Subject: Wall-climbing crawler for thickness surveys

We inspect storage tanks and boiler walls, and we build and repair our own field equipment. Rope crews now take thickness readings point by point, which is slow and risky. Please design a tethered magnetic crawler that climbs vertical steel and maps wall thickness by ultrasound. We need 40 a year. It is a premium tool: reliability comes before price, but we won't pay for show.

Our recorder takes up to twenty channels. One pass should cover a strip at least 400 mm wide, with tracks no more than 30 mm apart, at 250 mm/s, on plate up to 50 mm thick. We keep our 5 MHz water-coupled probes (M14 x 1 thread). They must ride over weld caps of 5 mm. When a lug stands in the way on one side, the operator should be able to raise the probes there at least 20 mm while the rest keep reading. Distance must be logged even if the drive slips. The operator needs to see the probes and to look around.

The crawler goes in through a 500 mm manway, carried by two people, so keep it under 30 kg. Each hand-hold must take 400 N. On the wall it drags 12 kg of filled umbilical (120 N) and must stay put if power fails. A separate fall line can load it with 2,600 N.

The umbilical brings 48 V (480 W continuous, 750 W for a few seconds), Ethernet, a stop circuit and two 12 mm water hoses at up to 6 bar. Everything gets sprayed and dirty, so IP65 please.

Our workshop has hand tools and a bench. A failed drive should be exchanged there in one piece.

**Design reasoning**

## What the wall asks for

I budget 24 kg: wheels 8.2, drives 9, body 3.5, probe rows 2.7, look-around camera 0.6. On a wall that is 24 × 9.81 = 235 N, and the umbilical makes it 355 N. Leads and the umbilical's end add up to 3 kg, so I reckon with 385 N. Twenty sprung probes also push the crawler off the steel. Turning on the spot drags the wheels sideways and asks more of the motors than climbing does.

## Choices that shape the machine

| Question | Taken | Rejected, and why |
|---|---|---|
| Holding on | Magnets in the wheels | Magnets under the belly: to clear a 5 mm weld cap they must hang over 5 mm off flat plate all the time |
| Four wheels on uneven plate | Two sides that rock | Rigid frame: on a weld cap it stands on three wheels and loses a quarter of its hold |
| Drive | One motor a side, geared to both wheels | A motor per wheel: twice the motors, brakes and servo drives, and a wheel with grip can't use its neighbour's torque |
| Covering 400 mm | Twenty fixed tracks | One traversing probe: at 250 mm/s and 30 mm steps it needs 8.3 strokes a second, or 3.3 m/s |
| Lugs on one side | Two rows of ten, each with a lift | One beam: a single lug lifts all twenty |

## A wheel that is a magnet

Each wheel is 100 mm across and 50 wide. A 94 × 12 ring magnet sits between two mild-steel poles, 3 mm below the tread, so the steel rims do the rolling. The splined hub is aluminium, because a steel one would bridge the poles. The wheel is stacked first and magnetised whole.

I estimate 900 N of pull a wheel, still to be tested. With wet friction of 0.25, grip is (4 × 900 − 106) × 0.25 = 870 N against 385 N.

The probes push the nose off with 106 N, 421 mm from the rear axle: 45 N m. The front wheels resist with 2 × 900 × 0.2025 = 365 N m.

## Motors inside the rocking pivots

Each side turns about its motor housing, a 56 mm journal in an acetal bush. The motor's leads therefore run straight into the dry body, with no outside plug. A balance bar links the sides and holds the body at their mean angle. A 5 mm cap under one wheel tips a side 1.4° over the 202.5 mm wheelbase; stops allow 10°.

A 64:1 gearhead and gears of 28, 36 and 35 teeth give 80:1.

- **Climb:** 385 / 2 × 0.05 = 9.6 N m a side, about 10.4 with sled drag.
- **Turn, dry friction 0.6:** 4 × 900 × 0.6 × 0.101 / 0.394 × 0.05 = 28 N m a side, and about 28 + 10 = 38 on the side that drives uphill.
- **Motor:** 0.42 × 80 × 0.72 = 24 N m rated, 40 peak. Turns run above the rating, so they must be short. They also come within a tenth of the peak, on an estimated pull and friction: turning on a dry wall must be tested before release, and a stall asks for a stronger motor or wider turns.
- **Gearhead:** it sees 40 / 1.25 = 32 N m, against 45 peak.
- **Brake:** 0.5 × 80 / 0.05 = 800 N a side.

Each axle has a 6004 bearing on both sides of its wheel, so the magnet's pull doesn't hang on an overhung shaft.

## Twenty sleds that follow the plate

Arm mounts 22 mm wide set the 23 mm pitch. Each arm's spring gives 0.36 N m over 68 mm, or 5.3 N at the sled. The sled pitches and rolls, and its roll axis is only 6 mm above the steel, so the spring force rights it instead of tipping it. Ramps 14 mm high meet the welds.

The probe stands on 15 mm of water. The second water echo returns 20.3 µs after the first, when steel echoes have covered 20.3 × 5.9 / 2 = 60 mm of plate.

Holding a row down takes 53 N × 138 mm = 7.3 N m. The 400 N actuator has a lever of 38.8 mm at its worst end, which gives 15.5 N m. It uses 29.5 mm of its 30 mm stroke. Its screw locks itself.

The lever pin sits 43.5 mm from the lift pivot, where that stroke lifts the row 40°. At 46 mm it would lift 38°, and leave the sleds only about 18 mm up while a rear wheel rides over a 5 mm cap. At 40° the arms' pivots climb 70 × sin 40° = 45 mm, and the sleds 2 mm more. A sled on its pitch and roll stops dips 17 mm, which leaves 30; the cap tips it down by 5 × 248 / 202.5 = 6 mm, which leaves 24.

## Distance and sight

A free 32 mm roller between the wheels of each side logs distance. It slides 6 mm down and 10 up on a small rail, pulled down by two springs. A camera stands over each row. A third turns ±170° in a clear cylinder; its 0.2 N m servo turns only a 14 g camera, its cradle and a slip ring's rotor.

## Materials and processes for forty a year

Forty sets don't repay moulds or castings, so shapes suit plate, bar, sheet and powder printing.

| Pieces | Material | Process and what it asks |
|---|---|---|
| Chassis, box, lid, gear cases, covers, outer plates, spacers, posts, arms | 6061-T6 | Milled; pockets open to few sides, rounded corners |
| Motor can, wheel hub, cylinder ends | 6061-T6 | Turned; bores in steps |
| Axle | 420 stainless | Turned, seal land hardened, seats ground |
| Gears | 16MnCr5 | Hobbed, case-hardened |
| Wheel poles | S235, nickelled | Turned, spline broached |
| Rocker plate, board tray | 5052-H32 | Laser-cut; the rocker plate is bent |
| Bushes, keepers, manifold, soles, water cones | Acetal | Turned, milled or sawn; slides wet |
| Sled tops, mounts, gimbals, handles, stalks | PA12 | Powder printed; pivots drilled after |
| Clear cylinder | PC tube | Faced and bored |

Motors, gearheads, brakes, encoders, actuators, magnets, bearings, seals, cameras and connectors are bought.

## Umbilical, leads and water

A mesh grip and shackle carry the umbilical's pull to an eye bolt. Leads and hoses bow slack from there to their ports. Water crosses the chassis, runs in one 8 mm hose to each manifold, then in 4 mm tubes to the sleds. Probe leads stay coaxial to the board. The stop circuit drops a relay that cuts the brakes' feed and disables both drives.

## Building and exchanging a side

Each side is built on the bench. Wheel keys go in after the cover, because they would cut its lip seals. The side then slides into its bush, two claws catch its collar, and the balance link is bolted on. Box, boards, lid and probe rows follow.

To exchange a side, the workshop unpins the probe row, opens the lid, unplugs the leads, frees the hose, and removes four claw screws and the link's bolt.

## Check against the brief

| Target | Verdict |
|---|---|
| Twenty channels, 400 mm strip | Met: 441 mm between outer tracks |
| Tracks within 30 mm | Met: 23 mm, and 27 at the middle |
| 250 mm/s | 290°/s on a 50 mm radius is 253 mm/s, only 1% over; to be timed on a loaded climb, and a shortfall asks for a faster motor winding |
| 50 mm plate | Timing allows 60 mm; echo strength to be tested |
| 5 mm weld caps | Clearance met: only wheels, rollers and sleds come within 7 mm of the plate; grip on a wet cap's flank to be tested |
| Raise one side 20 mm | Met: about 30 mm on flat plate with a sled on its pitch and roll stops, and about 24 mm while a rear wheel rides over a 5 mm cap. Gear cases and belly stand only 16 mm off the plate, so a 20 mm lug stops the crawler itself; whether it must drive over one is still to be asked of the buyer, and a yes asks for larger wheels and stronger motors |
| Distance despite slip | The rollers turn free of the drive; the spring force they need to overcome encoder drag on wet steel is to be worked out |
| Views | Looking around met; whether each row camera's lens takes in all ten probes is to be tested |
| 500 mm manway | Bare wheels pass, barely: 492 mm wide, about 3 mm clear each side with the rows raised; to be tried with the wheel guards on |
| Under 30 kg | 24 kg by estimate, near 27 with leads and umbilical end, which leaves 3 kg for the four wheel guards; to be weighed with them on |
| 400 N a hand-hold | Grip met, about 15 MPa against some 45 for printed PA12; its melted-in inserts to be pull-tested |
| 120 N umbilical, hold without power | Met by calculation; magnet pull to be tested |
| 2,600 N fall line | Eye rated 340 kg, or 3,335 N; whole load path to be tested |
| 480 W, 750 W peak | 2 × 4.4 × 48 + 3.3 × 12 = 462 W; 740 W at 7.3 A. Converter losses come on top, so both are to be measured and the drives' current limits set to suit |
| 6 bar | Manifold met, about 2 MPa at its thinnest wall, where acetal yields near 60; fittings to be tested |
| Own probes, umbilical's connections | Met: M14 x 1 in each sled top, 12 mm push-in inlets, M12 plugs for power, stop and Ethernet |
| IP65 | To be tested |
| Drive exchanged whole | Met, but the lid must be opened |
| Price | Not costed |

**Weak spots:** the magnets have no release, so the crawler is driven on and off the steel over a plastic ramp and never pulled off by its handles. While it is carried, a wheel can jump to the manway's steel and crush fingers. Before release each wheel needs a clip-on plastic guard, fitted over the ramp with one side lifted at a time, worn whenever the crawler is off the wall and its ramp, and thick enough to spare a caught hand and let two people pull the crawler free; the thickness has to be found by test, and the guards must still pass the manway. Long turns on a dry wall will heat the motors. The manway leaves almost nothing for a bent rim. The model lacks the four wheel guards.

design.py (build123d, millimetres) builds the pieces and their assembly, and ends with product, the parts list, where each made piece names the folder of its shop programs. Its other words: bodies: what moves as one, the first standing still; joins: how the copies of a body hold; joints: a tree, each at 0 in the pose drawn; stops: copies that meet at the end of a range; loops: pins that close a linkage; couples: gears, screws, belts and cables; rolls: how it runs on the floor; springs: their two ends; order: each copy with the way it comes from, and how far; show: about six seconds of the product at work; along: threaded on before the wire is fixed; yearly: how many are made in a year; spec: the ratings, loads, sizes and flows of such a product; drives: what moves each axis; tools: tool points with their payload; harnesses: wires and cables with their ends, holds and runs, cut to length. Part 1 of 4:

FILE: design.py
"""Tethered magnetic-wheel crawler for ultrasonic thickness mapping. It drives toward -x; its left side is -y."""
from collections import defaultdict, namedtuple
from contextlib import contextmanager
from functools import cache
from math import acos, atan2, cos, degrees, hypot, pi, radians, sin, tan

from build123d import *


# ---- Wheels and gear train. Sizes that end in _Y are measured outward from the robot's middle plane.
WHEEL_D, WHEEL_W, WHEEL_Y = 100, 50, 197
AXLE_Z = WHEEL_D / 2
MAGNET_D, MAGNET_BORE, MAGNET_W = 94, 39.4, 12
POLE_WEB, POLE_RECESS_D = 8, 82
RETAINER_D, RETAINER_T, RETAINER_PCD = 78, 1.52, 66
SPLINE_TEETH, HUB_D, HUB_L = 24, 30, 42
MODULE, BACKLASH, GEAR_W, GEAR_Y = 1.5, 0.12, 10, 143
PINION_TEETH, IDLER_TEETH, AXLE_TEETH, GEARHEAD_RATIO = 28, 36, 35, 64  # 80 to 1 in all
IDLER_X = MODULE * (PINION_TEETH + IDLER_TEETH) / 2
AXLE_X = IDLER_X + MODULE * (IDLER_TEETH + AXLE_TEETH) / 2
IDLER_PIN_D, IDLER_PIN_L, IDLER_PIN_SEAT, NEEDLE_CUP_D, THRUST_T = 10, 22, 5.5, 14, 0.8  # needle bearing HK1010
AXLE_D, BEARING_D, BEARING_W, SEAL_LAND_D, SEAL_D, SEAL_W = 20, 42, 12, 25, 40, 7  # bearing 6004, lip seal 25 x 40 x 7
AXLE_Y, BEARING_BORE, END_FLOAT = 129, BEARING_D + 0.015, 0.3  # the outer rings slide into H7 bores, between opposed shoulders
AXLE_SEAT_D, HUB_BORE = AXLE_D + 0.01, AXLE_D + 0.03  # k6 and F7
AXLE_KEYS = ((150, 22), (WHEEL_Y, 28))  # place and length of the DIN 6885 keyseats
ANVIL_WAY_D, AXLE_CAP_D, AXLE_CAP_T, AXLE_CAP_SEAT = 22, 30, 0.91, 1  # an anvil backs each axle while its outer bearing is pressed on
GEAR_HUB_D, GEAR_HUB_L = 32, 16  # the axle gear's key bears over this length

# ---- Drive modules
CASE_Y, CASE_T, CASE_H, CASE_L, CAVITY_DEPTH = 126, 28, 68, 278, 12
COVER_Y, COVER_T, COVER_PAD = CASE_Y + CASE_T, 10, 4
COVER_FACE_Y = COVER_Y + COVER_T
COVER_SCREWS = [(a * x, b * z) for x, z in ((76, 27), (131, 25)) for a in (-1, 1) for b in (-1, 1)]
PLATE_Y, PLATE_T, PLATE_POCKET, PLATE_RIB = 230, 8, 4, 4
PLATE_SCREWS = [(x, z) for x in (-36, 36) for z in (-5, 24)]
TAIL_PIN = (153, 5)
SPACER_Y, SPACER_HALF, SPACER_GAP, SPACER_LOW, SPACER_HIGH = COVER_FACE_Y + COVER_PAD, 42, 22, -10, 30
SPACER_DOWELS = [(-35, 10), (35, 10)]
WEB_Y, WEB_T = 208, 7.5
HANDLE_Y, HANDLE_D, HANDLE_SPAN, HANDLE_RISE, HANDLE_SCREW_X = 180, 17, 123, 58.5, 27
ROCK = 10  # degrees each way
ROCKER_T, ROCKER_R, FOOT_Z, FOOT_Y, FOOT_X, FOOT_EDGES = 6.35, 10, 47, 68, 64, (55, 81)
ROCKER_SCREWS = [(a * x, z) for x, z in ((69, 23), (44, 26)) for a in (-1, 1)]
LUG_X, LUG_Z = 50, 102
ROCK_PAD_Y = 89

# ---- Differential: a balance bar with a link to each module holds the body at the modules' mean angle
BALANCE_X, BALANCE_Z, BALANCE_T, BALANCE_PIN_D = -55, 81, 8, 10
BALL_D, BALL_W, EYE_W, STUD_REACH, SHANK_REACH = 11.1, 8, 6, 33, 27  # ISO 12240-4 K rod ends, M5
LINK_X, LINK_Y, LINK_Z, LINK_L = BALANCE_X - BALANCE_T - 2 - BALL_W / 2, FOOT_Y - BALL_W / 2, 24, STUD_REACH + SHANK_REACH - 10

# ---- Motor can, which is also the module's trunnion
CAN_D, CAN_BORE, CAN_Y, CAN_FLANGE_D, CAN_COLLAR_D = 56, 50, 40, 68, 66
CAN_SCREWS = [(x, z) for x in (-15, 15) for z in (-26, 26)]
CAN_SEAL_Y, CAN_WALL_Y, SHIELD_SCREW_Y, SHIELD_SCREW_TURNS = 85, 80, 44.3, (30, 150, 270)
LEAD_SLOT_W, LEAD_SLOT_L, LEAD_SLOT_R = 8, 15, 20  # the motor's leads leave endwise, below the journal's surface, and so pass through the pivot bush
BUSH_D, BUSH_L, BUSH_FLANGE = 61, 30, 3
KEEPER_X, KEEPER_W, KEEPER_T, KEEPER_FROM, KEEPER_TO = 38, 15, 20, 66, 107
KEEPER_SCREWS = [(KEEPER_X + KEEPER_W / 2, y) for y in (73, 86)]
GEARHEAD_Y, GEARHEAD_L, GEARHEAD_PCD, GEARHEAD_SHAFT, SUN_SEAT = 88, 47, 36, 17, 12
STATOR_Y, STACK, ROTOR_BORE, ROTOR_SHAFT_D, ROTOR_SHAFT_Y = 74, 14, 26, 6, 5
ROTOR_KEYS, ROTOR_KEY_L, ROTOR_BEARING_BORE, ROTOR_BEARING_W = (34, 94), 8, 19.03, 6  # bearings 626: one bonded in the end shield, one floating in the can
SHIELD_Y, SHIELD_T, BRAKE_L, BRAKE_PCD = 38, 10, 25, 40

# ---- Odometer
BAR_Y, BAR_T, BAR_W, BAR_TOP = 218, 10, 25, 103
ODOMETER_D, ODOMETER_Y, ODOMETER_W = 32, WHEEL_Y - WHEEL_W / 2, 38  # a roller in the drive wheels' track
ENCODER_D, ENCODER_L, ENCODER_SHAFT_D, ENCODER_CABLE_D = 18, 30, 4, 3.4  # the encoder lies inside the roller
ODOMETER_Z, ODOMETER_CLEAR = ODOMETER_D / 2, (ODOMETER_D - ENCODER_D) / 2
ODOMETER_DOWN, ODOMETER_UP, RAIL_Z, RAIL_L = 6, 10, 63, 60
EAR_X, EAR_Z, ANCHOR_Z, PULL_SPRING_D, PULL_SPRING_WIRE = 22, 98, 48, 6.5, 0.8
WEB_NOTCH_Z = 46
STOP_PINS = [(8.8, z) for z in (AXLE_Z + SPACER_HIGH + ODOMETER_DOWN + 2, WEB_NOTCH_Z - ODOMETER_UP - 2)]

# ---- Body
BODY_FRONT, BODY_REAR, BODY_Y, BODY_R = -148, 156, 92, 12
BODY_L, BODY_MID = BODY_REAR - BODY_FRONT, (BODY_REAR + BODY_FRONT) / 2
BELLY_Z, DECK_Z, BOX_Z, LID_Z, TOP_Z = 16, 62, 95, 130, 151
CHASSIS_FRONT, WELL_X, WELL_Y = -80, 31, 62
WALL, FLOOR, BOSS_R, LID_BOSS_R = 6.5, 3, 8.2, 7
LID_SCREWS = [(BODY_MID + 73 * k, s * (BODY_Y - (6.3 if abs(k) == 2 else 4))) for k in range(-2, 3) for s in (-1, 1)] + [(BODY_REAR - 4, s * 20) for s in (-1, 1)]
BOX_SCREWS = [(x, s * y) for x, y in ((-47, 57), (47, 57), (137, 22)) for s in (-1, 1)]
BOX_DOWELS = [(BODY_MID, s * (BODY_Y - 6)) for s in (-1, 1)]
PORT_Z, WATER_Y, WATER_X = 79, 40, 136
FALL_EYE, FALL_LUG_L, FALL_LUG_W = (150, -14, 46), 22, 32  # the line pulls along the eye's shank, nearly through the rock axis
SOCKET_Z, MODULE_SOCKET_Y, TETHER_SOCKET_Y, PROBE_SOCKET_X, CAMERA_SOCKET_X = 114, 63, 41, -92, -119
TRAY_T, STANDOFF_H, BOARD_T = 1.52, 8, 1.6
BOARD_Z = BOX_Z + FLOOR + STANDOFF_H
BOARD_W, DRIVE_BOARD_L, DRIVE_BOARD_X, SENSOR_BOARD_L, SENSOR_BOARD_X = 144, 100, 86, 94, -83
PROBE_JACKS = [(-3.5 - 8.5 * (k // 3), 38.5 + 8.5 * (k % 3)) for k in range(10)]  # MMCX, on each side of the sensor board

# ---- Clear cylinder
DOME_X, DOME_D, DOME_WALL, DOME_BASE_H, DOME_FLOOR, DOME_TUBE_H, DOME_CAP_H = -101, 100, 4, 12, 5, 91, 5
DOME_SEAT_D = 94  # bored in both ends of the tube for the O-rings
ROD_D, ROD_L, ROD_PCD, SERVO_PLATE_T, SERVO_POST = 8, 78, 72, 1.9, 20
SERVO_PLATE_Z = TOP_Z + DOME_FLOOR + ROD_L
SERVO_LEAD_X, SLIP_RING_H, CRADLE_Z, CRADLE_H, PAN = 35, 18, 175, 57, 170

# ---- Payloads. Places on a carrier are measured from its lift pivot, with the carrier lowered.
LIFT_X, LIFT_Z, LIFT = -182, 55, 40
LIFT_PIN_D, LEVER_PIN_D, LEVER, TRUNK_SCREW = 10, 8, (-22, 37.5), (-35, 42.5)
SHAFT_D, SHAFT_FLAT, SHAFT_X, SHAFT_Y, SHAFT_L = 12.7, 5.35, -24, 4, 240
SLEDS, SLED_PITCH, FIRST_SLED_Y = 10, 23, 13.5
SLED_YS = [FIRST_SLED_Y + k * SLED_PITCH for k in range(SLEDS)]
POST_T, POST_YS = 9.5, (FIRST_SLED_Y + 4.5 * SLED_PITCH, FIRST_SLED_Y + 6.5 * SLED_PITCH)
END_BLOCK, END_BLOCK_L, END_BLOCK_Y = 22, 18, 228
MANIFOLD_X, MANIFOLD_Z, MANIFOLD_W, MANIFOLD_H, MANIFOLD_Y, MANIFOLD_L = -54, 24, 32, 20, 3, 228
MANIFOLD_SCREW_X, MANIFOLD_INLET_Y = -43.5, 100
STALK_W, STALK_LEAN, STALK_SCREWS = 22, 38, [(-20, 73), (-20, 86)]  # the lean is forward, with the carrier lowered; the screws are placed with the stalk upright
CAMERA, CAMERA_AT, CAMERA_SCREW_PITCH = 36, (-34, 133), 11
SLEEVE_D, SLEEVE_L = 12, 30  # the lift actuator's pivot
ACTUATOR_Y = CASE_Y + SLEEVE_L / 2
COAX_D, COMB_X, COMB_W, COMB_T, COMB_SEAT, COMB_SCREW_YS = 1.8, -67, 7, 2.2, 3.2, (25, 94, 140, 209)
COMB_YS = [y + (5 if y - SLED_PITCH / 2 in POST_YS else -5) for y in SLED_YS]

# ---- Probe arms and sleds
MOUNT_REACH, MOUNT_W, MOUNT_GAP, PIN_D = 46, 22, 16, 4
SWING_DOWN, SWING_UP, ROLL, PITCH, HANGING_PITCH = 38, 30, 15, 20, 7
ARM_REACH, ARM_DROP, ARM_W, ARM_WEB, TAIL_L, TAIL_R = 68, 37, 15.6, 3.5, 8.6, 4.1
FORK_ROOT, FORK_W, PRONG_R = 28, 10.4, 4.5
COIL_D, COIL_WIRE, COIL_TURNS, COIL_L, COIL_LEG, COIL_Y, COIL_PRELOAD = 15, 1.8, 5, 9.6, 13.5, -3, 61  # 5.3 N on each sled, with the coil lying on the arm's hub
SLED_W, SLED_L, SLED_MID, SLED_DECK, RAMP_L, RAMP_H, SOLE_T = 19, 104, -16, -4, 16, 14, 3
SOLE_Z = ARM_DROP - LIFT_Z
SOLE_BOSS_X, SOLE_BOSS_W, SOLE_BOSS_Z, SOLE_SCREW_X = 32, 7, -6, 41  # from the sled's middle
ROLL_Z = SOLE_Z + 6  # so near the steel, the arm's force rights a sled from either stop, and side drag can't tip it
ROLL_PIN_D, ROLL_PIN_L, STEM_R, STEM_FRONT, STEM_REAR = 2.5, 24, 2.7, -5, 9
PROBE_X, PROBE_TOP, BARB_X, TURRET_R, TURRET_Z, WATER_PATH = -17, 20, -33, 8.8, 9, 15
CONE_D, CONE_TIP_D, CONE_TOP_Z, CHAMBER_D, PROBE_SEAT_Z, BLEED_D = 12.8, 9, -7.5, 10.6, 0, 1

# ---- Tether
TETHER_SLOPE, GRIP_FROM, GRIP_L, BOOT_D = 10, 132, 135, 28

# ---- Threads and holes
G_QUARTER = 13.16  # ISO 228 G1/4
PITCHES = {2.5: 0.45, 3: 0.5, 4: 0.7, 5: 0.8, 6: 1, 8: 1.25, 10: 1.5, 12: 1.75, G_QUARTER: 1.337, 14: 1, 16: 1.5, 20: 1.5, 23: 1}
KEYSEATS = {2: 1.2, 4: 2.5, 6: 3.5}  # DIN 6885: a key's width, and the depth of its seat
LEADS = {"ream": 0.3, "bore": 0.6}  # lead-in chamfers
CORNER_R = 1  # on upright corners that a hand meets
GROOVES = {1.5: (2, 1.15), 2: (2.7, 1.5)}  # O-ring cord: width and depth of its groove
X, Y, Z = Vector(1, 0, 0), Vector(0, 1, 0), Vector(0, 0, 1)
STANDING, HANGING = (Align.CENTER, Align.CENTER, Align.MIN), (Align.CENTER, Align.CENTER, Align.MAX)

# A set of like holes. kind: drill, flat (flat-bottomed), ream, bore, tap or sink; at: their mouths; up: the way they open.
Holes = namedtuple("Holes", "kind d depth at up through", defaults=(Z, False))


def pilot(h):
    """Diameter and depth that are drilled before a tap or reamer."""
    if h.kind == "tap":
        return round(h.d - PITCHES[h.d] + 0.001, 1), h.depth + (0 if h.through else 3 * PITCHES[h.d])
    if h.kind == "ream":
        return round(h.d - (0.2 if h.d < 13 else 0.5), 1), h.depth + (0 if h.through else 1)
    return h.d, h.depth


def sink(holes):
    """Cuts the holes in the part that is being built."""
    for h in holes:
        r, lead, (core, deep) = h.d / 2, LEADS.get(h.kind, 0), pilot(h)
        wall = [(r + lead, 0), (r, -lead)] if lead else [(r, 0)]
        wall += [] if h.kind == "sink" else [(r, -h.depth)]
        wall += [(core / 2, -h.depth), (core / 2, -deep)] if deep > h.depth else []
        point = 0.3 * core if h.kind in ("drill", "tap") and not h.through else 0
        tool = Solid.revolve(Face(Wire.make_polygon([(a, 0, b) for a, b in [(0, 0), *wall, (0, -deep - point)]])), 360, Axis.Z)
        with Locations(*[Plane(p, z_dir=h.up).location for p in h.at]):
            add(tool, mode=Mode.SUBTRACT)


def cores(holes):
    """Holes as they are printed: tapped ones at the core's size, drilled ones a little under the drill's."""
    return [h._replace(kind="flat", d=pilot(h)[0], depth=pilot(h)[1]) if h.kind == "tap" else h._replace(d=h.d - 0.06) for h in holes]


def level(points, z):
    return [(x, y, z) for x, y in points]


def swung(x, y, angle):
    a = radians(angle)
    return x * cos(a) - y * sin(a), x * sin(a) + y * cos(a)


def bolt_circle(d, count, first=0):
    return [swung(d / 2, 0, first + 360 * k / count) for k in range(count)]


def outline(*corners):
    """A sketch through corners (x, y) or (x, y, fillet radius)."""
    points = [c[:2] for c in corners]
    if sum(a[0] * b[1] - a[1] * b[0] for a, b in zip(points, points[1:] + points[:1])) < 0:
        points.reverse()
    with BuildSketch() as sketch:
        Polygon(*points, align=None)
        for x, y, r in (c for c in corners if len(c) == 3):
            fillet(sketch.vertices().sort_by_distance((x, y, 0))[0], r)
    return sketch.sketch


def both_sides(*corners):
    """The corners, and their images across x = 0."""
    return [*corners, *[(-c[0], *c[1:]) for c in reversed(corners)]]


def chamfered(corners):
    """The points of a section with corners (radius, z) or (radius, z, chamfer)."""
    points = []
    for k, c in enumerate(corners):
        here = Vector(c[:2])
        ends = (corners[k - 1], corners[(k + 1) % len(corners)])
        points += [tuple(here + (Vector(e[:2]) - here).normalized() * c[2])[:2] for e in ends] if len(c) == 3 else [c]
    return points


def half_section(*corners):
    """A sketch to revolve about z."""
    return Plane.XZ * outline(*chamfered(corners))


def tooth_flanks(teeth, backlash, radii, module=MODULE, angle=20):
    """For each tooth of an involute wheel, its two flanks as points at the radii."""
    base = module * teeth / 2 * cos(radians(angle))
    involute = lambda r: tan(acos(min(base / r, 1))) - acos(min(base / r, 1))
    half = lambda r: degrees((pi * module / 2 - backlash) / (module * teeth) + involute(module * teeth / 2) - involute(r))
    return [[swung(r, 0, 360 * k / teeth + s * half(r)) for r in radii[::-s]] for k in range(teeth) for s in (-1, 1)]


def toothed(teeth):
    r = MODULE * teeth / 2
    flanks = tooth_flanks(teeth, BACKLASH, (r - 1.25 * MODULE, r, r + MODULE))
    with BuildSketch() as sketch:
        with BuildLine():
            for flank, following in zip(flanks, flanks[1:] + flanks[:1]):
                ThreePointArc(*flank)
                Line(flank[-1], following[0])
        make_face()
    return sketch.sketch


def cord(sketch, d):
    """An O-ring of that cord laid along a sketch's rim."""
    path = sketch.face().outer_wire()
    with BuildPart() as ring:
        with BuildSketch(Plane(path @ 0, z_dir=path % 0)):
            Circle(d / 2)
        sweep(path=path)
    return ring.part


def tube(outer, inner, length):
    with BuildPart() as ring:
        Cylinder(outer / 2, length, align=STANDING)
        Hole(inner / 2)
    return ring.part


def keyway(width, reach):
    """Cuts a hub's keyway toward +x in the part that is being built."""
    Box(reach, width, 200, align=(Align.MIN, Align.CENTER, Align.CENTER), mode=Mode.SUBTRACT)


def keyseat(floor, z, length, width):
    """The sketch of a shaft's keyseat that opens toward +x."""
    with BuildSketch(Plane.YZ.offset(floor)) as sketch:
        with Locations((0, z)):
            SlotOverall(length, width, rotation=90)
    return sketch.sketch


def other_hand(part):
    with BuildPart() as image:
        add(part)
        mirror(about=Plane.YZ, mode=Mode.REPLACE)
    return image.part


# ======== Wheels
RIM_W = (WHEEL_W - MAGNET_W) / 2
SPLINE_R = MODULE * SPLINE_TEETH / 2
SPLINE_BORE = 2 * (SPLINE_R - MODULE)
SPLINE_OUTLINE = [p for flank in tooth_flanks(SPLINE_TEETH, -0.06, (SPLINE_BORE / 2 - 0.1, SPLINE_R - 0.4, SPLINE_R + 0.6, SPLINE_R + MODULE + 0.1)) for p in flank]
END_PIECE_SECTION = [(SPLINE_BORE / 2, 0, 0.5), (WHEEL_D / 2, 0, 2), (WHEEL_D / 2, RIM_W, 2.5), (POLE_RECESS_D / 2 + 2.5, RIM_W), (POLE_RECESS_D / 2, RIM_W - 2.5),
                     (POLE_RECESS_D / 2, POLE_WEB, 1), (29, POLE_WEB), (25, POLE_WEB / 2), (SPLINE_BORE / 2, POLE_WEB / 2, 0.5)]
END_PIECE_HOLES = [Holes("tap", 4, POLE_WEB, level(bolt_circle(RETAINER_PCD, 3, 90), POLE_WEB), through=True)]


def make_wheel_end_piece():
    with BuildPart() as pole:
        revolve(half_section(*END_PIECE_SECTION), Axis.Z)
        extrude(outline(*SPLINE_OUTLINE), POLE_WEB, mode=Mode.SUBTRACT)
        sink(END_PIECE_HOLES)
    return pole.part


SPLINE_HALF = MAGNET_W / 2 + POLE_WEB
HUB_SECTION = [(HUB_BORE / 2, -HUB_L / 2, 0.8), (HUB_D / 2, -HUB_L / 2, 1), (HUB_D / 2, -SPLINE_HALF), (SPLINE_R + MODULE, -SPLINE_HALF, 3), (SPLINE_R + MODULE, SPLINE_HALF, 3),
               (HUB_D / 2, SPLINE_HALF), (HUB_D / 2, HUB_L / 2, 1), (HUB_BORE / 2, HUB_L / 2, 0.8)]
AXLE_KEYWAY = (6, 12.8)  # DIN 6885: width, and reach from the axis


def gear(section, teeth, way=None, holes=()):
    with BuildPart() as wheel:
        revolve(half_section(*section), Axis.Z)
        extrude(toothed(teeth), HUB_L, both=True, mode=Mode.INTERSECT)
        if way:
            keyway(*way)
        sink(holes)
    return wheel.part


def make_wheel_hub():
    return gear(HUB_SECTION, SPLINE_TEETH, AXLE_KEYWAY)


def make_wheel_retainer():
    with BuildPart() as disc:
        Cylinder(RETAINER_D / 2, RETAINER_T, align=STANDING)
        Hole(HUB_D / 2 + 0.6)
        with Locations(*bolt_circle(RETAINER_PCD, 3, 90)):
            Hole(4.5 / 2)
    return disc.part


AXLE_L, COLLAR_FROM, COLLAR_TO = PLATE_Y - 0.2 - AXLE_Y, GEAR_Y + GEAR_HUB_L - AXLE_Y, WHEEL_Y - HUB_L / 2 - AXLE_Y
AXLE_HOLES = [Holes("tap", 6, 13, [(0, 0, AXLE_L)]), Holes("drill", 9, 70, [(0, 0, 0)], -Z)]


def axle_section(stock=0):
    r, land = AXLE_SEAT_D / 2 + stock, SEAL_LAND_D / 2 + stock
    return [(0, 0), (r, 0, 0.8), (r, COLLAR_FROM), (land, COLLAR_FROM), (land, COLLAR_TO - 2), (land - 0.7, COLLAR_TO), (r, COLLAR_TO), (r, AXLE_L, 0.8), (0, AXLE_L)]


def make_axle():
    with BuildPart() as axle:
        revolve(half_section(*axle_section()), Axis.Z)
        for y, length in AXLE_KEYS:
            extrude(keyseat(AXLE_D / 2 - KEYSEATS[6], y - AXLE_Y, length, 6), 10, mode=Mode.SUBTRACT)
        sink(AXLE_HOLES)
    return axle.part


# ======== Gear train: case-hardened, in a sealed room packed with grease
def gear_section(teeth, bore):
    tip = MODULE * (teeth / 2 + 1)
    return [(bore / 2, 0, 0.5), (tip, 0), (tip, GEAR_W), (bore / 2, GEAR_W, 0.5)]


def output_spline(play, *radii):  # DIN 5480 16 x 1 x 14
    return [p for flank in tooth_flanks(14, -0.52 - play, radii, 1, 30) for p in flank]


GEAR_BOSS, GEAR_BOSS_D, IDLER_BORE = GEAR_Y - AXLE_Y - BEARING_W, 24, NEEDLE_CUP_D - 0.02  # N6
PINION_SECTION, PINION_SPLINE = gear_section(PINION_TEETH, 14), output_spline(0.08, 6.9, 7.5, 8.1)
IDLER_HOLES = [Holes("drill", 10, GEAR_W, level(bolt_circle(32, 7), GEAR_W), through=True)]


def axle_gear_section(bore=HUB_BORE):
    return [(bore / 2, -GEAR_BOSS, 0.5), (GEAR_BOSS_D / 2, -GEAR_BOSS), (GEAR_BOSS_D / 2, 0), *gear_section(AXLE_TEETH, bore)[1:3],
            (GEAR_HUB_D / 2, GEAR_W, 0.6), (GEAR_HUB_D / 2, GEAR_HUB_L, 0.5), (bore / 2, GEAR_HUB_L, 0.5)]


def make_pinion():
    with BuildPart() as pinion:
        add(gear(PINION_SECTION, PINION_TEETH))
        extrude(outline(*PINION_SPLINE), GEAR_W, mode=Mode.SUBTRACT)
    return pinion.part


def make_idler():
    return gear(gear_section(IDLER_TEETH, IDLER_BORE), IDLER_TEETH, holes=IDLER_HOLES)


def make_axle_gear():
    return gear(axle_gear_section(), AXLE_TEETH, AXLE_KEYWAY)


# ======== Drive module. Its plates lie in xy about the rock axis, with z outward; the left hand is drawn.
NOSE = (LIFT_X, LIFT_Z - AXLE_Z)
AXLES, IDLERS = [(-AXLE_X, 0), (AXLE_X, 0)], [(-IDLER_X, 0), (IDLER_X, 0)]
CAVITY_FLOOR, GEARHEAD_RECESS = CASE_T - CAVITY_DEPTH, GEARHEAD_Y + GEARHEAD_L - CASE_Y
CASE_SEAL = 3.1  # from the gears' tips to the cord


def gear_room(gap):
    """The outline round the five gears."""
    with BuildSketch() as room:
        for spots, teeth in (([(0, 0)], PINION_TEETH), (IDLERS, IDLER_TEETH), (AXLES, AXLE_TEETH)):
            with Locations(*spots):
                Circle(MODULE * (teeth / 2 + 1) + gap)
        fillet([v for v in room.vertices() if abs(v.Y) > 1], 6.5 - gap)
    return room.sketch


CASE_HOLES = [
    Holes("bore", BEARING_BORE, CAVITY_FLOOR - (AXLE_Y - CASE_Y), level(AXLES, CAVITY_FLOOR)),
    Holes("flat", 34, 1, level(AXLES, AXLE_Y - CASE_Y)),
    Holes("ream", IDLER_PIN_D - 0.03, IDLER_PIN_SEAT, level(IDLERS, CAVITY_FLOOR)),
    Holes("flat", 25.5, CAVITY_FLOOR - GEARHEAD_RECESS + 1, [(0, 0, CAVITY_FLOOR)]),
    Holes("drill", 4.5, CAVITY_FLOOR - GEARHEAD_RECESS + 1, level(bolt_circle(GEARHEAD_PCD, 4, 0), CAVITY_FLOOR)),
    Holes("flat", 8, 3, level(bolt_circle(GEARHEAD_PCD, 4, 0), CAVITY_FLOOR)),
    Holes("tap", 4, 12, level(COVER_SCREWS, CASE_T)),
    Holes("drill", 4.5, CASE_T, level(CAN_SCREWS, CASE_T), through=True),
    Holes("ream", 14, CASE_T, level([NOSE], CASE_T), through=True),
    Holes("drill", 6.1, PLATE_T + 1, level([TAIL_PIN], CASE_T)),
    Holes("bore", CAN_BORE, GEARHEAD_RECESS, [(0, 0, 0)], -Z),
    Holes("tap", 5, 9, level(ROCKER_SCREWS, 0), -Z),
    Holes("flat", AXLE_CAP_D + 0.4, AXLE_CAP_SEAT, level(AXLES, 0), -Z),
    Holes("flat", ANVIL_WAY_D, AXLE_Y - CASE_Y - AXLE_CAP_SEAT, level(AXLES, AXLE_CAP_SEAT), -Z),
]


def make_left_gear_case(holes=CASE_HOLES):
    x, h, boss = CASE_L / 2 + 2, CASE_H / 2, BEARING_D / 2 + 4
    with BuildPart() as case:
        extrude(outline((-x, -h, 10), (x, -h, 10), (TAIL_PIN[0] + 15, TAIL_PIN[1], 10), (x, h, 10), (-x, h, 10), (NOSE[0] + 8, NOSE[1] + 12, 20),
                        (NOSE[0] - 12, NOSE[1] + 12, 11.5), (NOSE[0] - 12, NOSE[1] - 12, 11.5), (NOSE[0] + 8, NOSE[1] - 12, 20)), CASE_T)
        extrude(Plane.XY.offset(CASE_T) * gear_room(0.8), -CAVITY_DEPTH, mode=Mode.SUBTRACT)
        width, depth = GROOVES[1.5]
        extrude(Plane.XY.offset(CASE_T) * (gear_room(CASE_SEAL + width / 2) - gear_room(CASE_SEAL - width / 2)), -depth, mode=Mode.SUBTRACT)
        with Locations((x + 23, 0, 0)):  # the tail is as thin as the outer plate
            Box(50, 2 * CASE_H, CASE_T - PLATE_T, align=STANDING, mode=Mode.SUBTRACT)
        extrude(outline((4 - x, 2 - h, 7), (4 - x, h - 3, 7), (NOSE[0] + 13, NOSE[1] + 10, 7), (NOSE[0] + 13, NOSE[1] - 11, 7)), CASE_T - 4, mode=Mode.SUBTRACT)
        for s in (-1, 1):  # lightening round the bearing bosses
            with BuildSketch():
                with Locations((s * (AXLE_X + 8), 0)):
                    Rectangle(66, 2 * CASE_H)
                with Locations((s * (AXLE_X - 30), 0)):
                    SlotCenterToCenter(60, 2 * boss, mode=Mode.SUBTRACT)
                fillet([v for v in vertices() if abs(v.Y) < h and abs(v.X) < AXLE_X - 20], 5)
            extrude(amount=CAVITY_FLOOR - 4, mode=Mode.SUBTRACT)
            flank = s * (AXLE_X - boss)
            extrude(outline((s * 36, -CASE_H), (s * 36, 17, 7), (flank, 17, 7), (flank, -boss, 3), (s * AXLE_X, -boss), (s * AXLE_X, -CASE_H)), 5, mode=Mode.SUBTRACT)
        fillet([e for e in case.edges().filter_by(Axis.Z) if abs(e.center().Y) > h - 1 and abs(e.center().X) < AXLE_X], CORNER_R)  # where the pockets run out
        sink(holes)
    return case.part


def make_right_gear_case(holes=CASE_HOLES):
    return other_hand(make_left_gear_case(holes))


def make_axle_cap():  # it shuts the anvil's way, flush with the gear case's back
    with BuildPart() as cap:
        Cylinder(AXLE_CAP_D / 2, AXLE_CAP_T, align=STANDING)
    return cap.part


SEAL_FLOOR = COVER_T + COVER_PAD - SEAL_W - 0.3
COVER_HOLES = [
    Holes("ream", IDLER_PIN_D + 0.02, IDLER_PIN_L - IDLER_PIN_SEAT - CAVITY_DEPTH + END_FLOAT, level(IDLERS, 0), -Z),
    Holes("drill", 4.5, COVER_T, level(COVER_SCREWS + CAN_SCREWS, 0), -Z, True),
    Holes("bore", SEAL_D, COVER_T + COVER_PAD - SEAL_FLOOR, level(AXLES, COVER_T + COVER_PAD)),
    Holes("flat", GEAR_HUB_D + 2, SEAL_FLOOR, level(AXLES, SEAL_FLOOR), through=True),
    Holes("tap", 5, 9.3, level(PLATE_SCREWS, COVER_T + COVER_PAD)),  # blind, as they lie inside the seal
    Holes("ream", 5, 6, level(SPACER_DOWELS, COVER_T + COVER_PAD)),
]


def make_gear_cover(holes=COVER_HOLES):
    with BuildPart() as cover:
        with BuildSketch():
            RectangleRounded(CASE_L, CASE_H, 10)
        extrude(amount=COVER_T)
        with BuildSketch(Plane.XY.offset(COVER_T)):  # lightening pockets
            RectangleRounded(42, 40, 7)
            with GridLocations(130, 1, 2, 1):
                RectangleRounded(18, 44, 7)
        extrude(amount=3 - COVER_T, mode=Mode.SUBTRACT)
        with Locations(*[(s * (SPACER_HALF + SPACER_GAP) / 2, (SPACER_LOW + SPACER_HIGH) / 2, COVER_T) for s in (-1, 1)]):  # pads for the spacer
            Box(SPACER_HALF - SPACER_GAP, SPACER_HIGH - SPACER_LOW, COVER_PAD, align=STANDING)
        with Locations(*level(AXLES, COVER_T)):  # bosses for the seals
            Cylinder(SEAL_D / 2 + 4, COVER_PAD, align=STANDING)
        sink(holes)
    return cover.part


PLATE_OUTLINE = [(-147, 30, 4), (-147, -11, 6), (-130, -28, 6), (-76, -28, 6), (-59, -12, 10), (59, -12, 10), (76, -28, 6), (127, -28, 6), (165, 5, 7), (139, 30, 6)]
PLATE_HOLES = [
    Holes("bore", BEARING_BORE, BEARING_W + END_FLOAT, level(AXLES, -BEARING_W), -Z),
    Holes("flat", 32, 2.2, level(AXLES, 0), -Z),
    Holes("drill", 14, PLATE_T - 2.2, level(AXLES, 2.2), -Z, True),
    Holes("drill", 5.5, PLATE_T, level(PLATE_SCREWS, 0), -Z, True),
    Holes("drill", 6.1, PLATE_T, level([TAIL_PIN], 0), -Z, True),
    Holes("ream", 4.03, 4.5, level(SPACER_DOWELS, 0), -Z),
    Holes("flat", 9.5, 3, level(PLATE_SCREWS, PLATE_T)),
]


@cache
def plate_pockets():
    """The cells between the rim, the spokes round each axle and the plain middle field."""
    with BuildSketch() as cells:
        add(outline(*[c[:2] for c in PLATE_OUTLINE]))
        offset(amount=-3, kind=Kind.INTERSECTION)
        Rectangle(2 * (AXLE_X + 40), CASE_H, mode=Mode.INTERSECT)
        Rectangle(2 * SPACER_HALF + 2, CASE_H, mode=Mode.SUBTRACT)
        Rectangle(4 * AXLE_X, PLATE_RIB, mode=Mode.SUBTRACT)
        with Locations(*AXLES):
            Circle(13, mode=Mode.SUBTRACT)
            Rectangle(PLATE_RIB, CASE_H, mode=Mode.SUBTRACT)
        for s in (-1, 1):
            with Locations((s * (AXLE_X - 29), 15)):
                Rectangle(PLATE_RIB, 38, rotation=-s * 35, mode=Mode.SUBTRACT)
    rounded = [Face(f.outer_wire().offset_2d(-3.3).offset_2d(3.3)) for f in cells.faces()]
    return Sketch(rounded)


def make_left_outer_plate(holes=PLATE_HOLES):
    with BuildPart() as plate:
        extrude(outline(*PLATE_OUTLINE), PLATE_T)
        with Locations(*AXLES):
            Cylinder(BEARING_D / 2 + 4, BEARING_W, align=HANGING)
        extrude(Plane.XY.offset(PLATE_T) * plate_pockets(), PLATE_POCKET, dir=-Z, mode=Mode.SUBTRACT)
        sink(holes)
    return plate.part


def make_right_outer_plate(holes=PLATE_HOLES):
    return other_hand(make_left_outer_plate(holes))


SPACER_L, WEB_FACE = PLATE_Y - SPACER_Y, WEB_Y - SPACER_Y
CARRIAGE_SCREWS = [(x, z) for x in (-7.5, 7.5) for z in (-5, 5)]  # size 9 carriage
SPACER_HOLES = [
    Holes("drill", 5.5, SPACER_HIGH - SPACER_LOW, [(s * HANDLE_SCREW_X, SPACER_HIGH, HANDLE_Y - SPACER_Y) for s in (-1, 1)], Y, True),
    Holes("drill", 5.5, SPACER_L / 2 + 1, level(PLATE_SCREWS, 0), -Z),
    Holes("drill", 5.5, SPACER_L / 2 + 1, level(PLATE_SCREWS, SPACER_L)),
    Holes("ream", 5.03, 10.5, level(SPACER_DOWELS, 0), -Z),
    Holes("ream", 4, 6, level(SPACER_DOWELS, SPACER_L)),
    Holes("drill", 3.4, WEB_T, [(x, z + RAIL_Z - AXLE_Z, WEB_FACE) for x, z in CARRIAGE_SCREWS], through=True),
    Holes("ream", 3, 4.5, [(s * EAR_X, ANCHOR_Z - AXLE_Z, WEB_FACE) for s in (-1, 1)]),
]


def make_spacer(holes=SPACER_HOLES):
    plan = both_sides((SPACER_GAP, WEB_FACE - WEB_T, 5), (SPACER_GAP, 0), (SPACER_HALF, 0), (SPACER_HALF, SPACER_L), (30, SPACER_L), (30, WEB_FACE, 5))
    with BuildPart() as spacer:
        extrude(Plane.XZ.offset(-SPACER_HIGH) * outline(*plan), SPACER_HIGH - SPACER_LOW)
        with Locations((0, SPACER_LOW, WEB_FACE)):  # room for the odometer to rise
            Box(ODOMETER_D, 2 * (WEB_NOTCH_Z - AXLE_Z - SPACER_LOW), 3 * WEB_T, mode=Mode.SUBTRACT)
        sink(holes)
    return spacer.part


def make_handle():  # for carrying: the crawler leaves the steel by driving up a plastic ramp
    r = 28
    x, middle = HANDLE_SPAN / 2 - r, HANDLE_RISE - r
    with BuildPart() as handle:
        with BuildLine() as path:
            CenterArc((x, middle), r, -85, 175)
            Line((x, HANDLE_RISE), (-x, HANDLE_RISE))
            CenterArc((-x, middle), r, 90, 175)
        with BuildSketch(Plane(path.wire() @ 0, x_dir=Z, z_dir=path.wire() % 0)):
            Circle(HANDLE_D / 2)
        sweep(path=path.wire())
        with BuildSketch(Plane.XZ):  # feet
            with GridLocations(2 * HANDLE_SCREW_X + 10, 1, 2, 1):
                RectangleRounded(24, HANDLE_D + 3, 5)
        extrude(amount=-13)
        split(bisect_by=Plane.XZ, keep=Keep.BOTTOM)
        sink([Holes("flat", 6, 11, [(s * HANDLE_SCREW_X, 0, 0) for s in (-1, 1)], -Y)])
    return handle.part


LUGS = [(s * LUG_X, LUG_Z - AXLE_Z) for s in (-1, 1)]
FOOT_TOP, FOOT_L, TAB_END = FOOT_Z - AXLE_Z, CASE_Y - ROCKER_T - FOOT_Y, BELLY_Z - AXLE_Z
ROCKER_HOLES = [Holes("drill", 6.2, ROCKER_T, level(LUGS, ROCKER_T), through=True),
                Holes("drill", 5.5, ROCKER_T, level(ROCKER_SCREWS, ROCKER_T), through=True),
                Holes("drill", 5.1, ROCKER_T, [(s * LINK_X, LINK_Z - AXLE_Z, -FOOT_L) for s in (-1, 1)], -Z, True)]


def rocker_face(low):
    """The rocker plate's upright part, with its legs down to low."""
    (inner, outer), top = FOOT_EDGES, LUG_Z - AXLE_Z + 9
    with BuildSketch() as face:
        add(outline(*both_sides((20, 37, 12), (37, 18, 12), (inner, 13, 5), (inner, low), (outer, low), (outer, 32, 8), (LUG_X + 7, top, 8), (LUG_X - 9, top, 8), (LUG_X - 20, 48, 8))))
    return face.sketch


def make_rocker_plate():  # its feet carry the rock stops and end in tabs, of which the front one takes the link
    bend, outside = FOOT_TOP + ROCKER_R + 1, ROCKER_R + ROCKER_T
    with BuildPart() as plate:
        extrude(rocker_face(bend), ROCKER_T)
        foot = outline((bend, 0), (FOOT_TOP, 0, ROCKER_R), (FOOT_TOP, -FOOT_L, outside), (TAB_END, -FOOT_L), (TAB_END, ROCKER_T - FOOT_L),
                       (FOOT_TOP - ROCKER_T, ROCKER_T - FOOT_L, ROCKER_R), (FOOT_TOP - ROCKER_T, ROCKER_T, outside), (bend, ROCKER_T))
        for s in (-1, 1):
            extrude(Plane.YZ.offset(s * FOOT_EDGES[0]) * foot, FOOT_EDGES[1] - FOOT_EDGES[0], dir=X * s)
        sink(ROCKER_HOLES)
    return plate.part


# ======== Motor can and rock pivot
CAN_R, COLLAR_Y = CAN_D / 2 - 0.04, BODY_Y + BUSH_FLANGE + 0.1
CAN_GROOVE = (CAN_D / 2 - GROOVES[1.5][1], CAN_SEAL_Y - 1 - CAN_Y, CAN_SEAL_Y + 1 - CAN_Y)  # root radius, from, to
CAN_SECTION = [(r, y - CAN_Y, *c) for r, y, *c in [
    (CAN_BORE / 2, CAN_Y, 0.5), (CAN_R, CAN_Y, 0.5), (CAN_R, COLLAR_Y), (CAN_COLLAR_D / 2, COLLAR_Y, 0.5), (CAN_COLLAR_D / 2, CASE_Y - 10), (CAN_FLANGE_D / 2, CASE_Y - 10, 0.5),
    (CAN_FLANGE_D / 2, CASE_Y, 0.5), (CAN_BORE / 2 + 2, CASE_Y), (CAN_BORE / 2 + 2, CASE_Y - 1.2), (CAN_BORE / 2, CASE_Y - 1.2, 0.3), (CAN_BORE / 2, GEARHEAD_Y - 0.5),
    (7.5, GEARHEAD_Y - 0.5), (7.5, CAN_WALL_Y + ROTOR_BEARING_W + END_FLOAT), (ROTOR_BEARING_BORE / 2, CAN_WALL_Y + ROTOR_BEARING_W + END_FLOAT), (ROTOR_BEARING_BORE / 2, CAN_WALL_Y, 0.8),
    (CAN_BORE / 2 - 1, CAN_WALL_Y), (CAN_BORE / 2 - 1, STATOR_Y), (CAN_BORE / 2, STATOR_Y)]]
CAN_WAIST = (CAN_R, COLLAR_Y + 4 - CAN_Y, CASE_Y - 10 - CAN_Y)
radial = lambda r, turn, z: ([(*swung(r, 0, turn), z)], Vector(swung(1, 0, turn)))
CAN_HOLES = [Holes("tap", 4, 10, level(CAN_SCREWS, CASE_Y - CAN_Y), through=True),
             *[Holes(kind, d, depth, *radial(CAN_R, turn, SHIELD_SCREW_Y - CAN_Y), True) for turn in SHIELD_SCREW_TURNS for kind, d, depth in (("drill", 3.4, 4), ("sink", 7.3, 3.65))]]


def groove_section(root, start, end):
    return half_section((root, start), (root + 10, start), (root + 10, end), (root, end))


def make_motor_can():
    with BuildPart() as can:
        revolve(half_section(*CAN_SECTION), Axis.Z)
        for groove in (CAN_GROOVE, CAN_WAIST):
            revolve(groove_section(*groove), Axis.Z, mode=Mode.SUBTRACT)
        with BuildSketch(Plane.XZ.offset(-LEAD_SLOT_R)):
            SlotOverall(2 * LEAD_SLOT_L, LEAD_SLOT_W, rotation=90)
        extrude(amount=-10, mode=Mode.SUBTRACT)
        sink(CAN_HOLES)
    return can.part


SHIELD_R, SHIELD_SEAT_R = CAN_BORE / 2 - 0.02, ROTOR_BEARING_BORE / 2
SHIELD_SECTION = [(7, 0), (CAN_R - 0.2, 0, 0.5), (CAN_R - 0.2, CAN_Y - SHIELD_Y), (SHIELD_R, CAN_Y - SHIELD_Y), (SHIELD_R, SHIELD_T, 0.5),
                  (SHIELD_SEAT_R, SHIELD_T, 0.5), (SHIELD_SEAT_R, SHIELD_T - ROTOR_BEARING_W), (7, SHIELD_T - ROTOR_BEARING_W)]
SHIELD_HOLES = [Holes("tap", 3, SHIELD_T, level(bolt_circle(BRAKE_PCD, 3, 180), 0), -Z, True),
                *[Holes("tap", 3, 7, *radial(SHIELD_R, turn, SHIELD_SCREW_Y - SHIELD_Y)) for turn in SHIELD_SCREW_TURNS]]


def make_end_shield():
    with BuildPart() as shield:
        revolve(half_section(*SHIELD_SECTION), Axis.Z)
        with Locations((0, LEAD_SLOT_R + 5)):
            Box(LEAD_SLOT_W, 10, SHIELD_T, align=STANDING, mode=Mode.SUBTRACT)
        sink(SHIELD_HOLES)
    return shield.part


ROTOR_END_R = ROTOR_SHAFT_D / 2 - 0.012
ROTOR_SHAFT_SECTION = [(r, y - ROTOR_SHAFT_Y, *c) for r, y, *c in [
    (0, ROTOR_SHAFT_Y), (ROTOR_END_R, ROTOR_SHAFT_Y, 0.5), (ROTOR_END_R, SHIELD_Y + SHIELD_T), (4.5, SHIELD_Y + SHIELD_T), (4.5, STATOR_Y - STACK - 2),
    (ROTOR_BORE / 2 - 0.015, STATOR_Y - STACK - 2, 0.5), (ROTOR_BORE / 2 - 0.015, STATOR_Y + 2), (14, STATOR_Y + 2), (14, STATOR_Y + 4), (4.5, STATOR_Y + 4), (4.5, CAN_WALL_Y),
    (ROTOR_END_R, CAN_WALL_Y), (ROTOR_END_R, GEARHEAD_Y + SUN_SEAT, 0.5), (0, GEARHEAD_Y + SUN_SEAT)]]


def make_rotor_shaft():
    with BuildPart() as shaft:
        revolve(half_section(*ROTOR_SHAFT_SECTION), Axis.Z)
        for y in ROTOR_KEYS:
            extrude(keyseat(ROTOR_SHAFT_D / 2 - KEYSEATS[2], y - ROTOR_SHAFT_Y, ROTOR_KEY_L, 2), 2, mode=Mode.SUBTRACT)
    return shaft.part


def bush_section(bore, outer, flange_d, flange, length):
    return [(bore / 2, -length, 0.3), (outer / 2 + 0.04, -length, 0.6), (outer / 2 + 0.04, 0), (flange_d / 2, 0), (flange_d / 2, flange, 0.3), (bore / 2, flange, 0.8)]


PIVOT_BUSH_SECTION = bush_section(CAN_D + 0.15, BUSH_D, CAN_COLLAR_D, BUSH_FLANGE, BUSH_L)  # both bores close by 0.1 as they are pressed in
LIFT_BUSH_SECTION = bush_section(LIFT_PIN_D + 0.2, 14, 20, 4.1, 12)
BUSH_SEAL_Z = -20
BUSH_GROOVE = (BUSH_D / 2 - GROOVES[1.5][1], BUSH_SEAL_Z - 1, BUSH_SEAL_Z + 1)


def make_pivot_bush():
    with BuildPart() as bush:
        revolve(half_section(*PIVOT_BUSH_SECTION), Axis.Z)
        revolve(groove_section(*BUSH_GROOVE), Axis.Z, mode=Mode.SUBTRACT)
    return bush.part


def make_lift_bush():
    with BuildPart() as bush:
        revolve(half_section(*LIFT_BUSH_SECTION), Axis.Z)
    return bush.part


KEEPER_HOLES = [Holes("drill", 8.1, KEEPER_T, level(KEEPER_SCREWS, 0), -Z, True)]


def make_keeper(holes=KEEPER_HOLES):  # a claw behind the can's collar, screwed to the deck from below
    back, lip, tip = KEEPER_X + KEEPER_W, COLLAR_Y + 4.15, CAN_D / 2 + 0.5
    with BuildPart() as keeper:
        extrude(outline((KEEPER_X, KEEPER_FROM, 2), (back, KEEPER_FROM, 2), (back, KEEPER_TO, 8), (tip, KEEPER_TO, 1), (tip, lip), (KEEPER_X, lip, 4.9)), KEEPER_T)
        sink(holes)
    return keeper.part


BALANCE_ENDS = [(s * LINK_Y, LINK_Z + LINK_L - BALANCE_Z) for s in (-1, 1)]
BALANCE_HOLES = [Holes("ream", 12, BALANCE_T, [(0, 0, BALANCE_T)], through=True), Holes("tap", 5, BALANCE_T, level(BALANCE_ENDS, BALANCE_T), through=True)]


def make_balance_bar(holes=BALANCE_HOLES):
    x, y = BALANCE_ENDS[1]
    with BuildPart() as bar:
        extrude(outline(*both_sides((8, 11, 20), (x + 7, y + 5.5, 6), (x + 7, y - 7, 6), (8, -12, 20))), BALANCE_T)
        sink(holes)
    return bar.part


# ======== Odometer
EAR_T, ENCODER_SCREW_SEAT = 4, 2.5
ENCODER_SCREWS = bolt_circle(12, 3, 90)
RAIL_SCREWS, LEAD_CLIP_SCREWS = [(0, RAIL_Z + s * 20) for s in (-1, 1)], [(s * 4.5, EAR_Z) for s in (-1, 1)]
EARS = [(s * EAR_X, EAR_Z) for s in (-1, 1)]
BAR_HOLES = [
    Holes("tap", 3, BAR_T, level(RAIL_SCREWS, BAR_T), through=True),
    Holes("tap", 3, EAR_T, level(EARS, EAR_T), through=True),
    Holes("drill", 4, BAR_T, level(STOP_PINS, BAR_T), through=True),
    Holes("drill", 3.2, BAR_T, level(LEAD_CLIP_SCREWS, BAR_T), through=True),
    Holes("drill", 2.9, BAR_T, [(x, z + ODOMETER_Z, BAR_T) for x, z in ENCODER_SCREWS], through=True),
    Holes("flat", 5, ENCODER_SCREW_SEAT, [(x, z + ODOMETER_Z, BAR_T) for x, z in ENCODER_SCREWS]),
]


def make_odometer_bar(holes=BAR_HOLES):
    foot = (BAR_W / 2, ODOMETER_CLEAR, 9)
    with BuildPart() as bar:
        extrude(outline(*both_sides(foot, (BAR_W / 2, EAR_Z - 5, 5), (EAR_X + 5, EAR_Z - 5, 4.5), (EAR_X + 5, BAR_TOP, 4.5))), EAR_T)
        extrude(outline(*both_sides(foot, (BAR_W / 2, BAR_TOP))), BAR_T)
        with BuildSketch(Plane.XY.offset(BAR_T)):  # flutes
            with Locations((-4.5, RAIL_Z - 3), (4.5, RAIL_Z - 3)):
                SlotOverall(66, 2.6, rotation=90)
        extrude(amount=-0.8, mode=Mode.SUBTRACT)
        sink(holes)
    return bar.part


LEAD_CLIP_T, LEAD_X, LEAD_DEPTH = 8, -14, 4.5  # the encoder's cable rises behind the bar, between carriage and spring


def make_odometer_lead_clip():
    with BuildPart() as clip:
        with BuildSketch(Plane.XZ.offset(-EAR_Z)):
            add(outline((LEAD_X - 4, 0), (LEAD_X - 4, -LEAD_CLIP_T, 1), (9, -LEAD_CLIP_T, 1), (9, 0)))
            with Locations((LEAD_X, -LEAD_DEPTH)):
                Rectangle(0.75 * ENCODER_CABLE_D, LEAD_CLIP_T, align=(Align.CENTER, Align.MAX), mode=Mode.SUBTRACT)
                Circle(ENCODER_CABLE_D / 2, mode=Mode.SUBTRACT)
        extrude(amount=4, both=True)
        sink([Holes("drill", 2.3, LEAD_CLIP_T, level(LEAD_CLIP_SCREWS, 0), through=True)])
    return clip.part


ODOMETER_HUB_L, ODOMETER_GROOVE = BAR_Y - ENCODER_L - 1 - ODOMETER_Y, (13, 8, 12)  # the groove's root radius, from, to
ODOMETER_SECTION = [(0, 0), (ODOMETER_D / 2, 0, 1), (ODOMETER_D / 2, ODOMETER_W, 1), (0, ODOMETER_W)]
ODOMETER_BORES = [Holes("flat", ENCODER_D + 2, ODOMETER_W - ODOMETER_HUB_L, [(0, 0, ODOMETER_W)]), Holes("ream", ENCODER_SHAFT_D, ODOMETER_HUB_L, [(0, 0, 0)], -Z, True)]
ODOMETER_SCREW = (ODOMETER_GROOVE[0], 0, sum(ODOMETER_GROOVE[1:]) / 2)
ODOMETER_HOLES = [Holes("tap", 3, ODOMETER_GROOVE[0] - 1.3, [ODOMETER_SCREW], X, True)]


def make_odometer_wheel():
    with BuildPart() as wheel:
        revolve(half_section(*ODOMETER_SECTION), Axis.Z)
        revolve(groove_section(*ODOMETER_GROOVE), Axis.Z, mode=Mode.SUBTRACT)
        sink(ODOMETER_BORES + ODOMETER_HOLES)
    return wheel.part


PULL_SPRING_L = EAR_Z - ANCHOR_Z - 3


def make_odometer_spring():
    return tube(PULL_SPRING_D, PULL_SPRING_D - 2 * PULL_SPRING_WIRE, PULL_SPRING_L)


# ======== Body
def rounded(length, width, r, x=0):
    with BuildSketch() as sketch:
        with Locations((x, 0)):
            RectangleRounded(length, width, r)
    return sketch.sketch


def well(gap):
    return rounded(2 * (WELL_X + gap), 2 * (WELL_Y + gap), 10 + gap)


WELL_SEAL, LID_SEAL = 3.5, 2.8  # from the room's wall to the cord

CHASSIS_HOLES = [
    Holes("tap", 5, 9.5, level(BOX_SCREWS, BOX_Z)),
    Holes("flat", 9, GROOVES[1.5][1], level(BOX_SCREWS, BOX_Z)),  # an O-ring round each screw
    Holes("ream", 4, 6, level(BOX_DOWELS, BOX_Z)),
    Holes("tap", 8, 15.5, [(BALANCE_X, 0, BALANCE_Z)], -X),
    Holes("tap", 12, FALL_LUG_L, [FALL_EYE], X, True),
    Holes("tap", 10, 28, [(BODY_REAR, 0, PORT_Z)], X, True),
    Holes("tap", G_QUARTER, 9, [(BODY_REAR, s * WATER_Y, PORT_Z) for s in (-1, 1)], X),
    Holes("drill", 8, BODY_REAR - WATER_X + 2, [(BODY_REAR, s * WATER_Y, PORT_Z) for s in (-1, 1)], X),
    *[h for s in (-1, 1) for h in (
        Holes("bore", BUSH_D, BUSH_L + 10, [(0, s * BODY_Y, AXLE_Z)], Y * s),
        Holes("tap", G_QUARTER, 9, [(WATER_X, s * BODY_Y, PORT_Z)], Y * s),
        Holes("drill", 7, BODY_Y - WATER_Y + 1, [(WATER_X, s * BODY_Y, PORT_Z)], Y * s))],
]
KEEPER_TAPS = [Holes("tap", 6, 11.5, [(a * x, b * y, DECK_Z) for x, y in KEEPER_SCREWS for a in (-1, 1) for b in (-1, 1)], -Z)]


def make_chassis(holes=CHASSIS_HOLES + KEEPER_TAPS):
    across = lambda *corners: outline(*corners, *[(x, -y, *r) for x, y, *r in reversed(corners)])
    rim, horn, (x, y, z) = WELL_X + 8, ROCK_PAD_Y - 12, FALL_EYE
    with BuildPart() as chassis:
        deck = Plane.XY.offset(DECK_Z)
        extrude(deck * across((CHASSIS_FRONT, BODY_Y, 4), (BODY_REAR, BODY_Y, BODY_R)), BOX_Z - DECK_Z)
        bay = across((CHASSIS_FRONT, horn), (BALANCE_X, horn, 7), (BALANCE_X, 51, 2), (-rim, 51, 7), (-rim, 12, 7), (BALANCE_X, 12, 2))
        window = across((rim, 51, 7), (55, 51, 3), (55, horn, 7), (74, horn, 3), (74, BODY_Y - 4, 7), (x - FALL_LUG_L, BODY_Y - 4, 7))
        for opening in (bay, window):
            extrude(deck * opening, BOX_Z - DECK_Z, mode=Mode.SUBTRACT)
        fillet([e for e in chassis.edges().filter_by(Axis.Z).group_by(Axis.X)[0] if abs(e.center().Y) < ROCK_PAD_Y], CORNER_R)
        cheek = [(WELL_X + 3.5, WELL_Y - 6, 10), (KEEPER_X, WELL_Y + 2, 7), (KEEPER_X, BODY_Y, CORNER_R)]
        extrude(deck * outline(*both_sides(*[(a, -b, *r) for a, b, *r in reversed(cheek)], *cheek)), BELLY_Z - DECK_Z)
        extrude(deck * Pos(0, y) * rounded(FALL_LUG_L, FALL_LUG_W, 1, x - FALL_LUG_L / 2), z - FALL_LUG_W / 2 - DECK_Z)
        top = Plane.XY.offset(BOX_Z)
        extrude(top * well(0), BELLY_Z + FLOOR - BOX_Z, mode=Mode.SUBTRACT)
        width, depth = GROOVES[2]
        extrude(top * (well(WELL_SEAL + width / 2) - well(WELL_SEAL - width / 2)), -depth, mode=Mode.SUBTRACT)
        sink(holes)
    return chassis.part


def box_room(gap):
    """The room inside box and lid, between the screws' bosses."""
    with BuildSketch() as room:
        with Locations((BODY_MID, 0)):
            Rectangle(BODY_L - 2 * WALL, 2 * (BODY_Y - WALL))
        with Locations(*[Location((x, y, 0), (0, 0, degrees(atan2(y, 0)) if abs(y) > 50 else 0)) for x, y in LID_SCREWS]):
            Circle(BOSS_R, mode=Mode.SUBTRACT)
        fillet(room.vertices(), 6.5)
    return Sketch([Face(room.face().outer_wire().offset_2d(gap))]) if gap else room.sketch


BOX_H, LID_H, PORT_H = LID_Z - BOX_Z, TOP_Z - LID_Z, SOCKET_Z - BOX_Z
BOX_HOLES = [
    Holes("tap", 4, 10, level(LID_SCREWS, BOX_H)),
    Holes("drill", 5.5, FLOOR, level(BOX_SCREWS, 0), -Z, True),
    Holes("ream", 4.03, 4.5, level(BOX_DOWELS, 0), -Z),
    Holes("tap", 16, WALL + 1, [(BODY_REAR, y, PORT_H) for y in (-MODULE_SOCKET_Y, -TETHER_SOCKET_Y, 0, TETHER_SOCKET_Y, MODULE_SOCKET_Y)], X, True),
    Holes("tap", 16, WALL + 1, [(BODY_FRONT, 0, PORT_H)], -X, True),
    *[Holes("tap", d, WALL + 1, [(x, s * BODY_Y, PORT_H)], Y * s, True) for d, x in ((20, PROBE_SOCKET_X), (16, CAMERA_SOCKET_X)) for s in (-1, 1)],
]


def make_electronics_box(holes=BOX_HOLES):
    with BuildPart() as box:
        extrude(rounded(BODY_L, 2 * BODY_Y, BODY_R, BODY_MID), BOX_H)
        rim = Plane.XY.offset(BOX_H)
        extrude(rim * box_room(0), FLOOR - BOX_H, mode=Mode.SUBTRACT)
        width, depth = GROOVES[2]
        extrude(rim * (box_room(LID_SEAL + width / 2) - box_room(LID_SEAL - width / 2)), -depth, mode=Mode.SUBTRACT)
        extrude(well(0), FLOOR, mode=Mode.SUBTRACT)
        sink(holes)
    return box.part


ROD_SPOTS = bolt_circle(ROD_PCD, 4, 45)
DOME_SEAL_D = 88
LID_HOLES = [
    Holes("drill", 4.5, LID_H, level(LID_SCREWS, LID_H), through=True),
    Holes("flat", 8, 4.2, level(LID_SCREWS, LID_H)),
    Holes("drill", 4.5, FLOOR, [(DOME_X + x, y, LID_H) for x, y in ROD_SPOTS], through=True),
    Holes("drill", 12, FLOOR, [(DOME_X + x, 0, LID_H) for x in (0, SERVO_LEAD_X)], through=True),
]


def make_lid(holes=LID_HOLES):
    with BuildPart() as lid:
        with BuildSketch() as rim:
            with Locations((BODY_MID, 0)):
                RectangleRounded(BODY_L, 2 * BODY_Y, 2)
            with Locations(*[Location((x, y, 0), (0, 0, degrees(atan2(-y, -x)))) for x, y in LID_SCREWS if 70 < abs(y) < BODY_Y - 5]):
                Circle(LID_BOSS_R + 2)
            with Locations(*[Location((x, y, 0), (0, 0, degrees(atan2(-y, -x)))) for x, y in LID_SCREWS]):
                Circle(LID_BOSS_R)
            fillet(rim.vertices(), 6.5)
        extrude(amount=LID_H)
        extrude(box_room(0), LID_H - FLOOR, mode=Mode.SUBTRACT)
        width, depth = GROOVES[1.5]
        with BuildSketch(Plane.XY.offset(LID_H)):
            with Locations((DOME_X, 0)):
                Circle((DOME_SEAL_D + 1.5 + width) / 2)
                Circle((DOME_SEAL_D + 1.5 - width) / 2, mode=Mode.SUBTRACT)
        extrude(amount=-depth, mode=Mode.SUBTRACT)
        sink(holes)
    return lid.part


def board_holes(length):
    return [(a * (length / 2 - 5), b * (BOARD_W / 2 - 5)) for a in (-1, 1) for b in (-1, 1)] + [(0, 0)]


STANDOFFS = [(middle + x, y) for middle, length in ((DRIVE_BOARD_X, DRIVE_BOARD_L), (SENSOR_BOARD_X, SENSOR_BOARD_L)) for x, y in board_holes(length)]


def make_board_tray():
    with BuildPart() as tray:
        with BuildSketch():
            add(rounded(BODY_L - 28, BOARD_W + 6, 6, BODY_MID + 1))
            add(well(0), mode=Mode.SUBTRACT)
            with Locations(*[(x, s * 35) for x in (DRIVE_BOARD_X + 3, SENSOR_BOARD_X - 3) for s in (-1, 1)]):
                RectangleRounded(62, 52, 8, mode=Mode.SUBTRACT)
            with Locations(*BOX_SCREWS):
                Circle(5.5 / 2, mode=Mode.SUBTRACT)
            with Locations(*STANDOFFS):
                Circle(4.2 / 2, mode=Mode.SUBTRACT)
        extrude(amount=TRAY_T)
    return tray.part


def bare_board(length):
    with BuildPart() as board:
        extrude(rounded(length, BOARD_W, 3), BOARD_T)
        with Locations(*board_holes(length)):
            Hole(3.2 / 2)
    return board.part
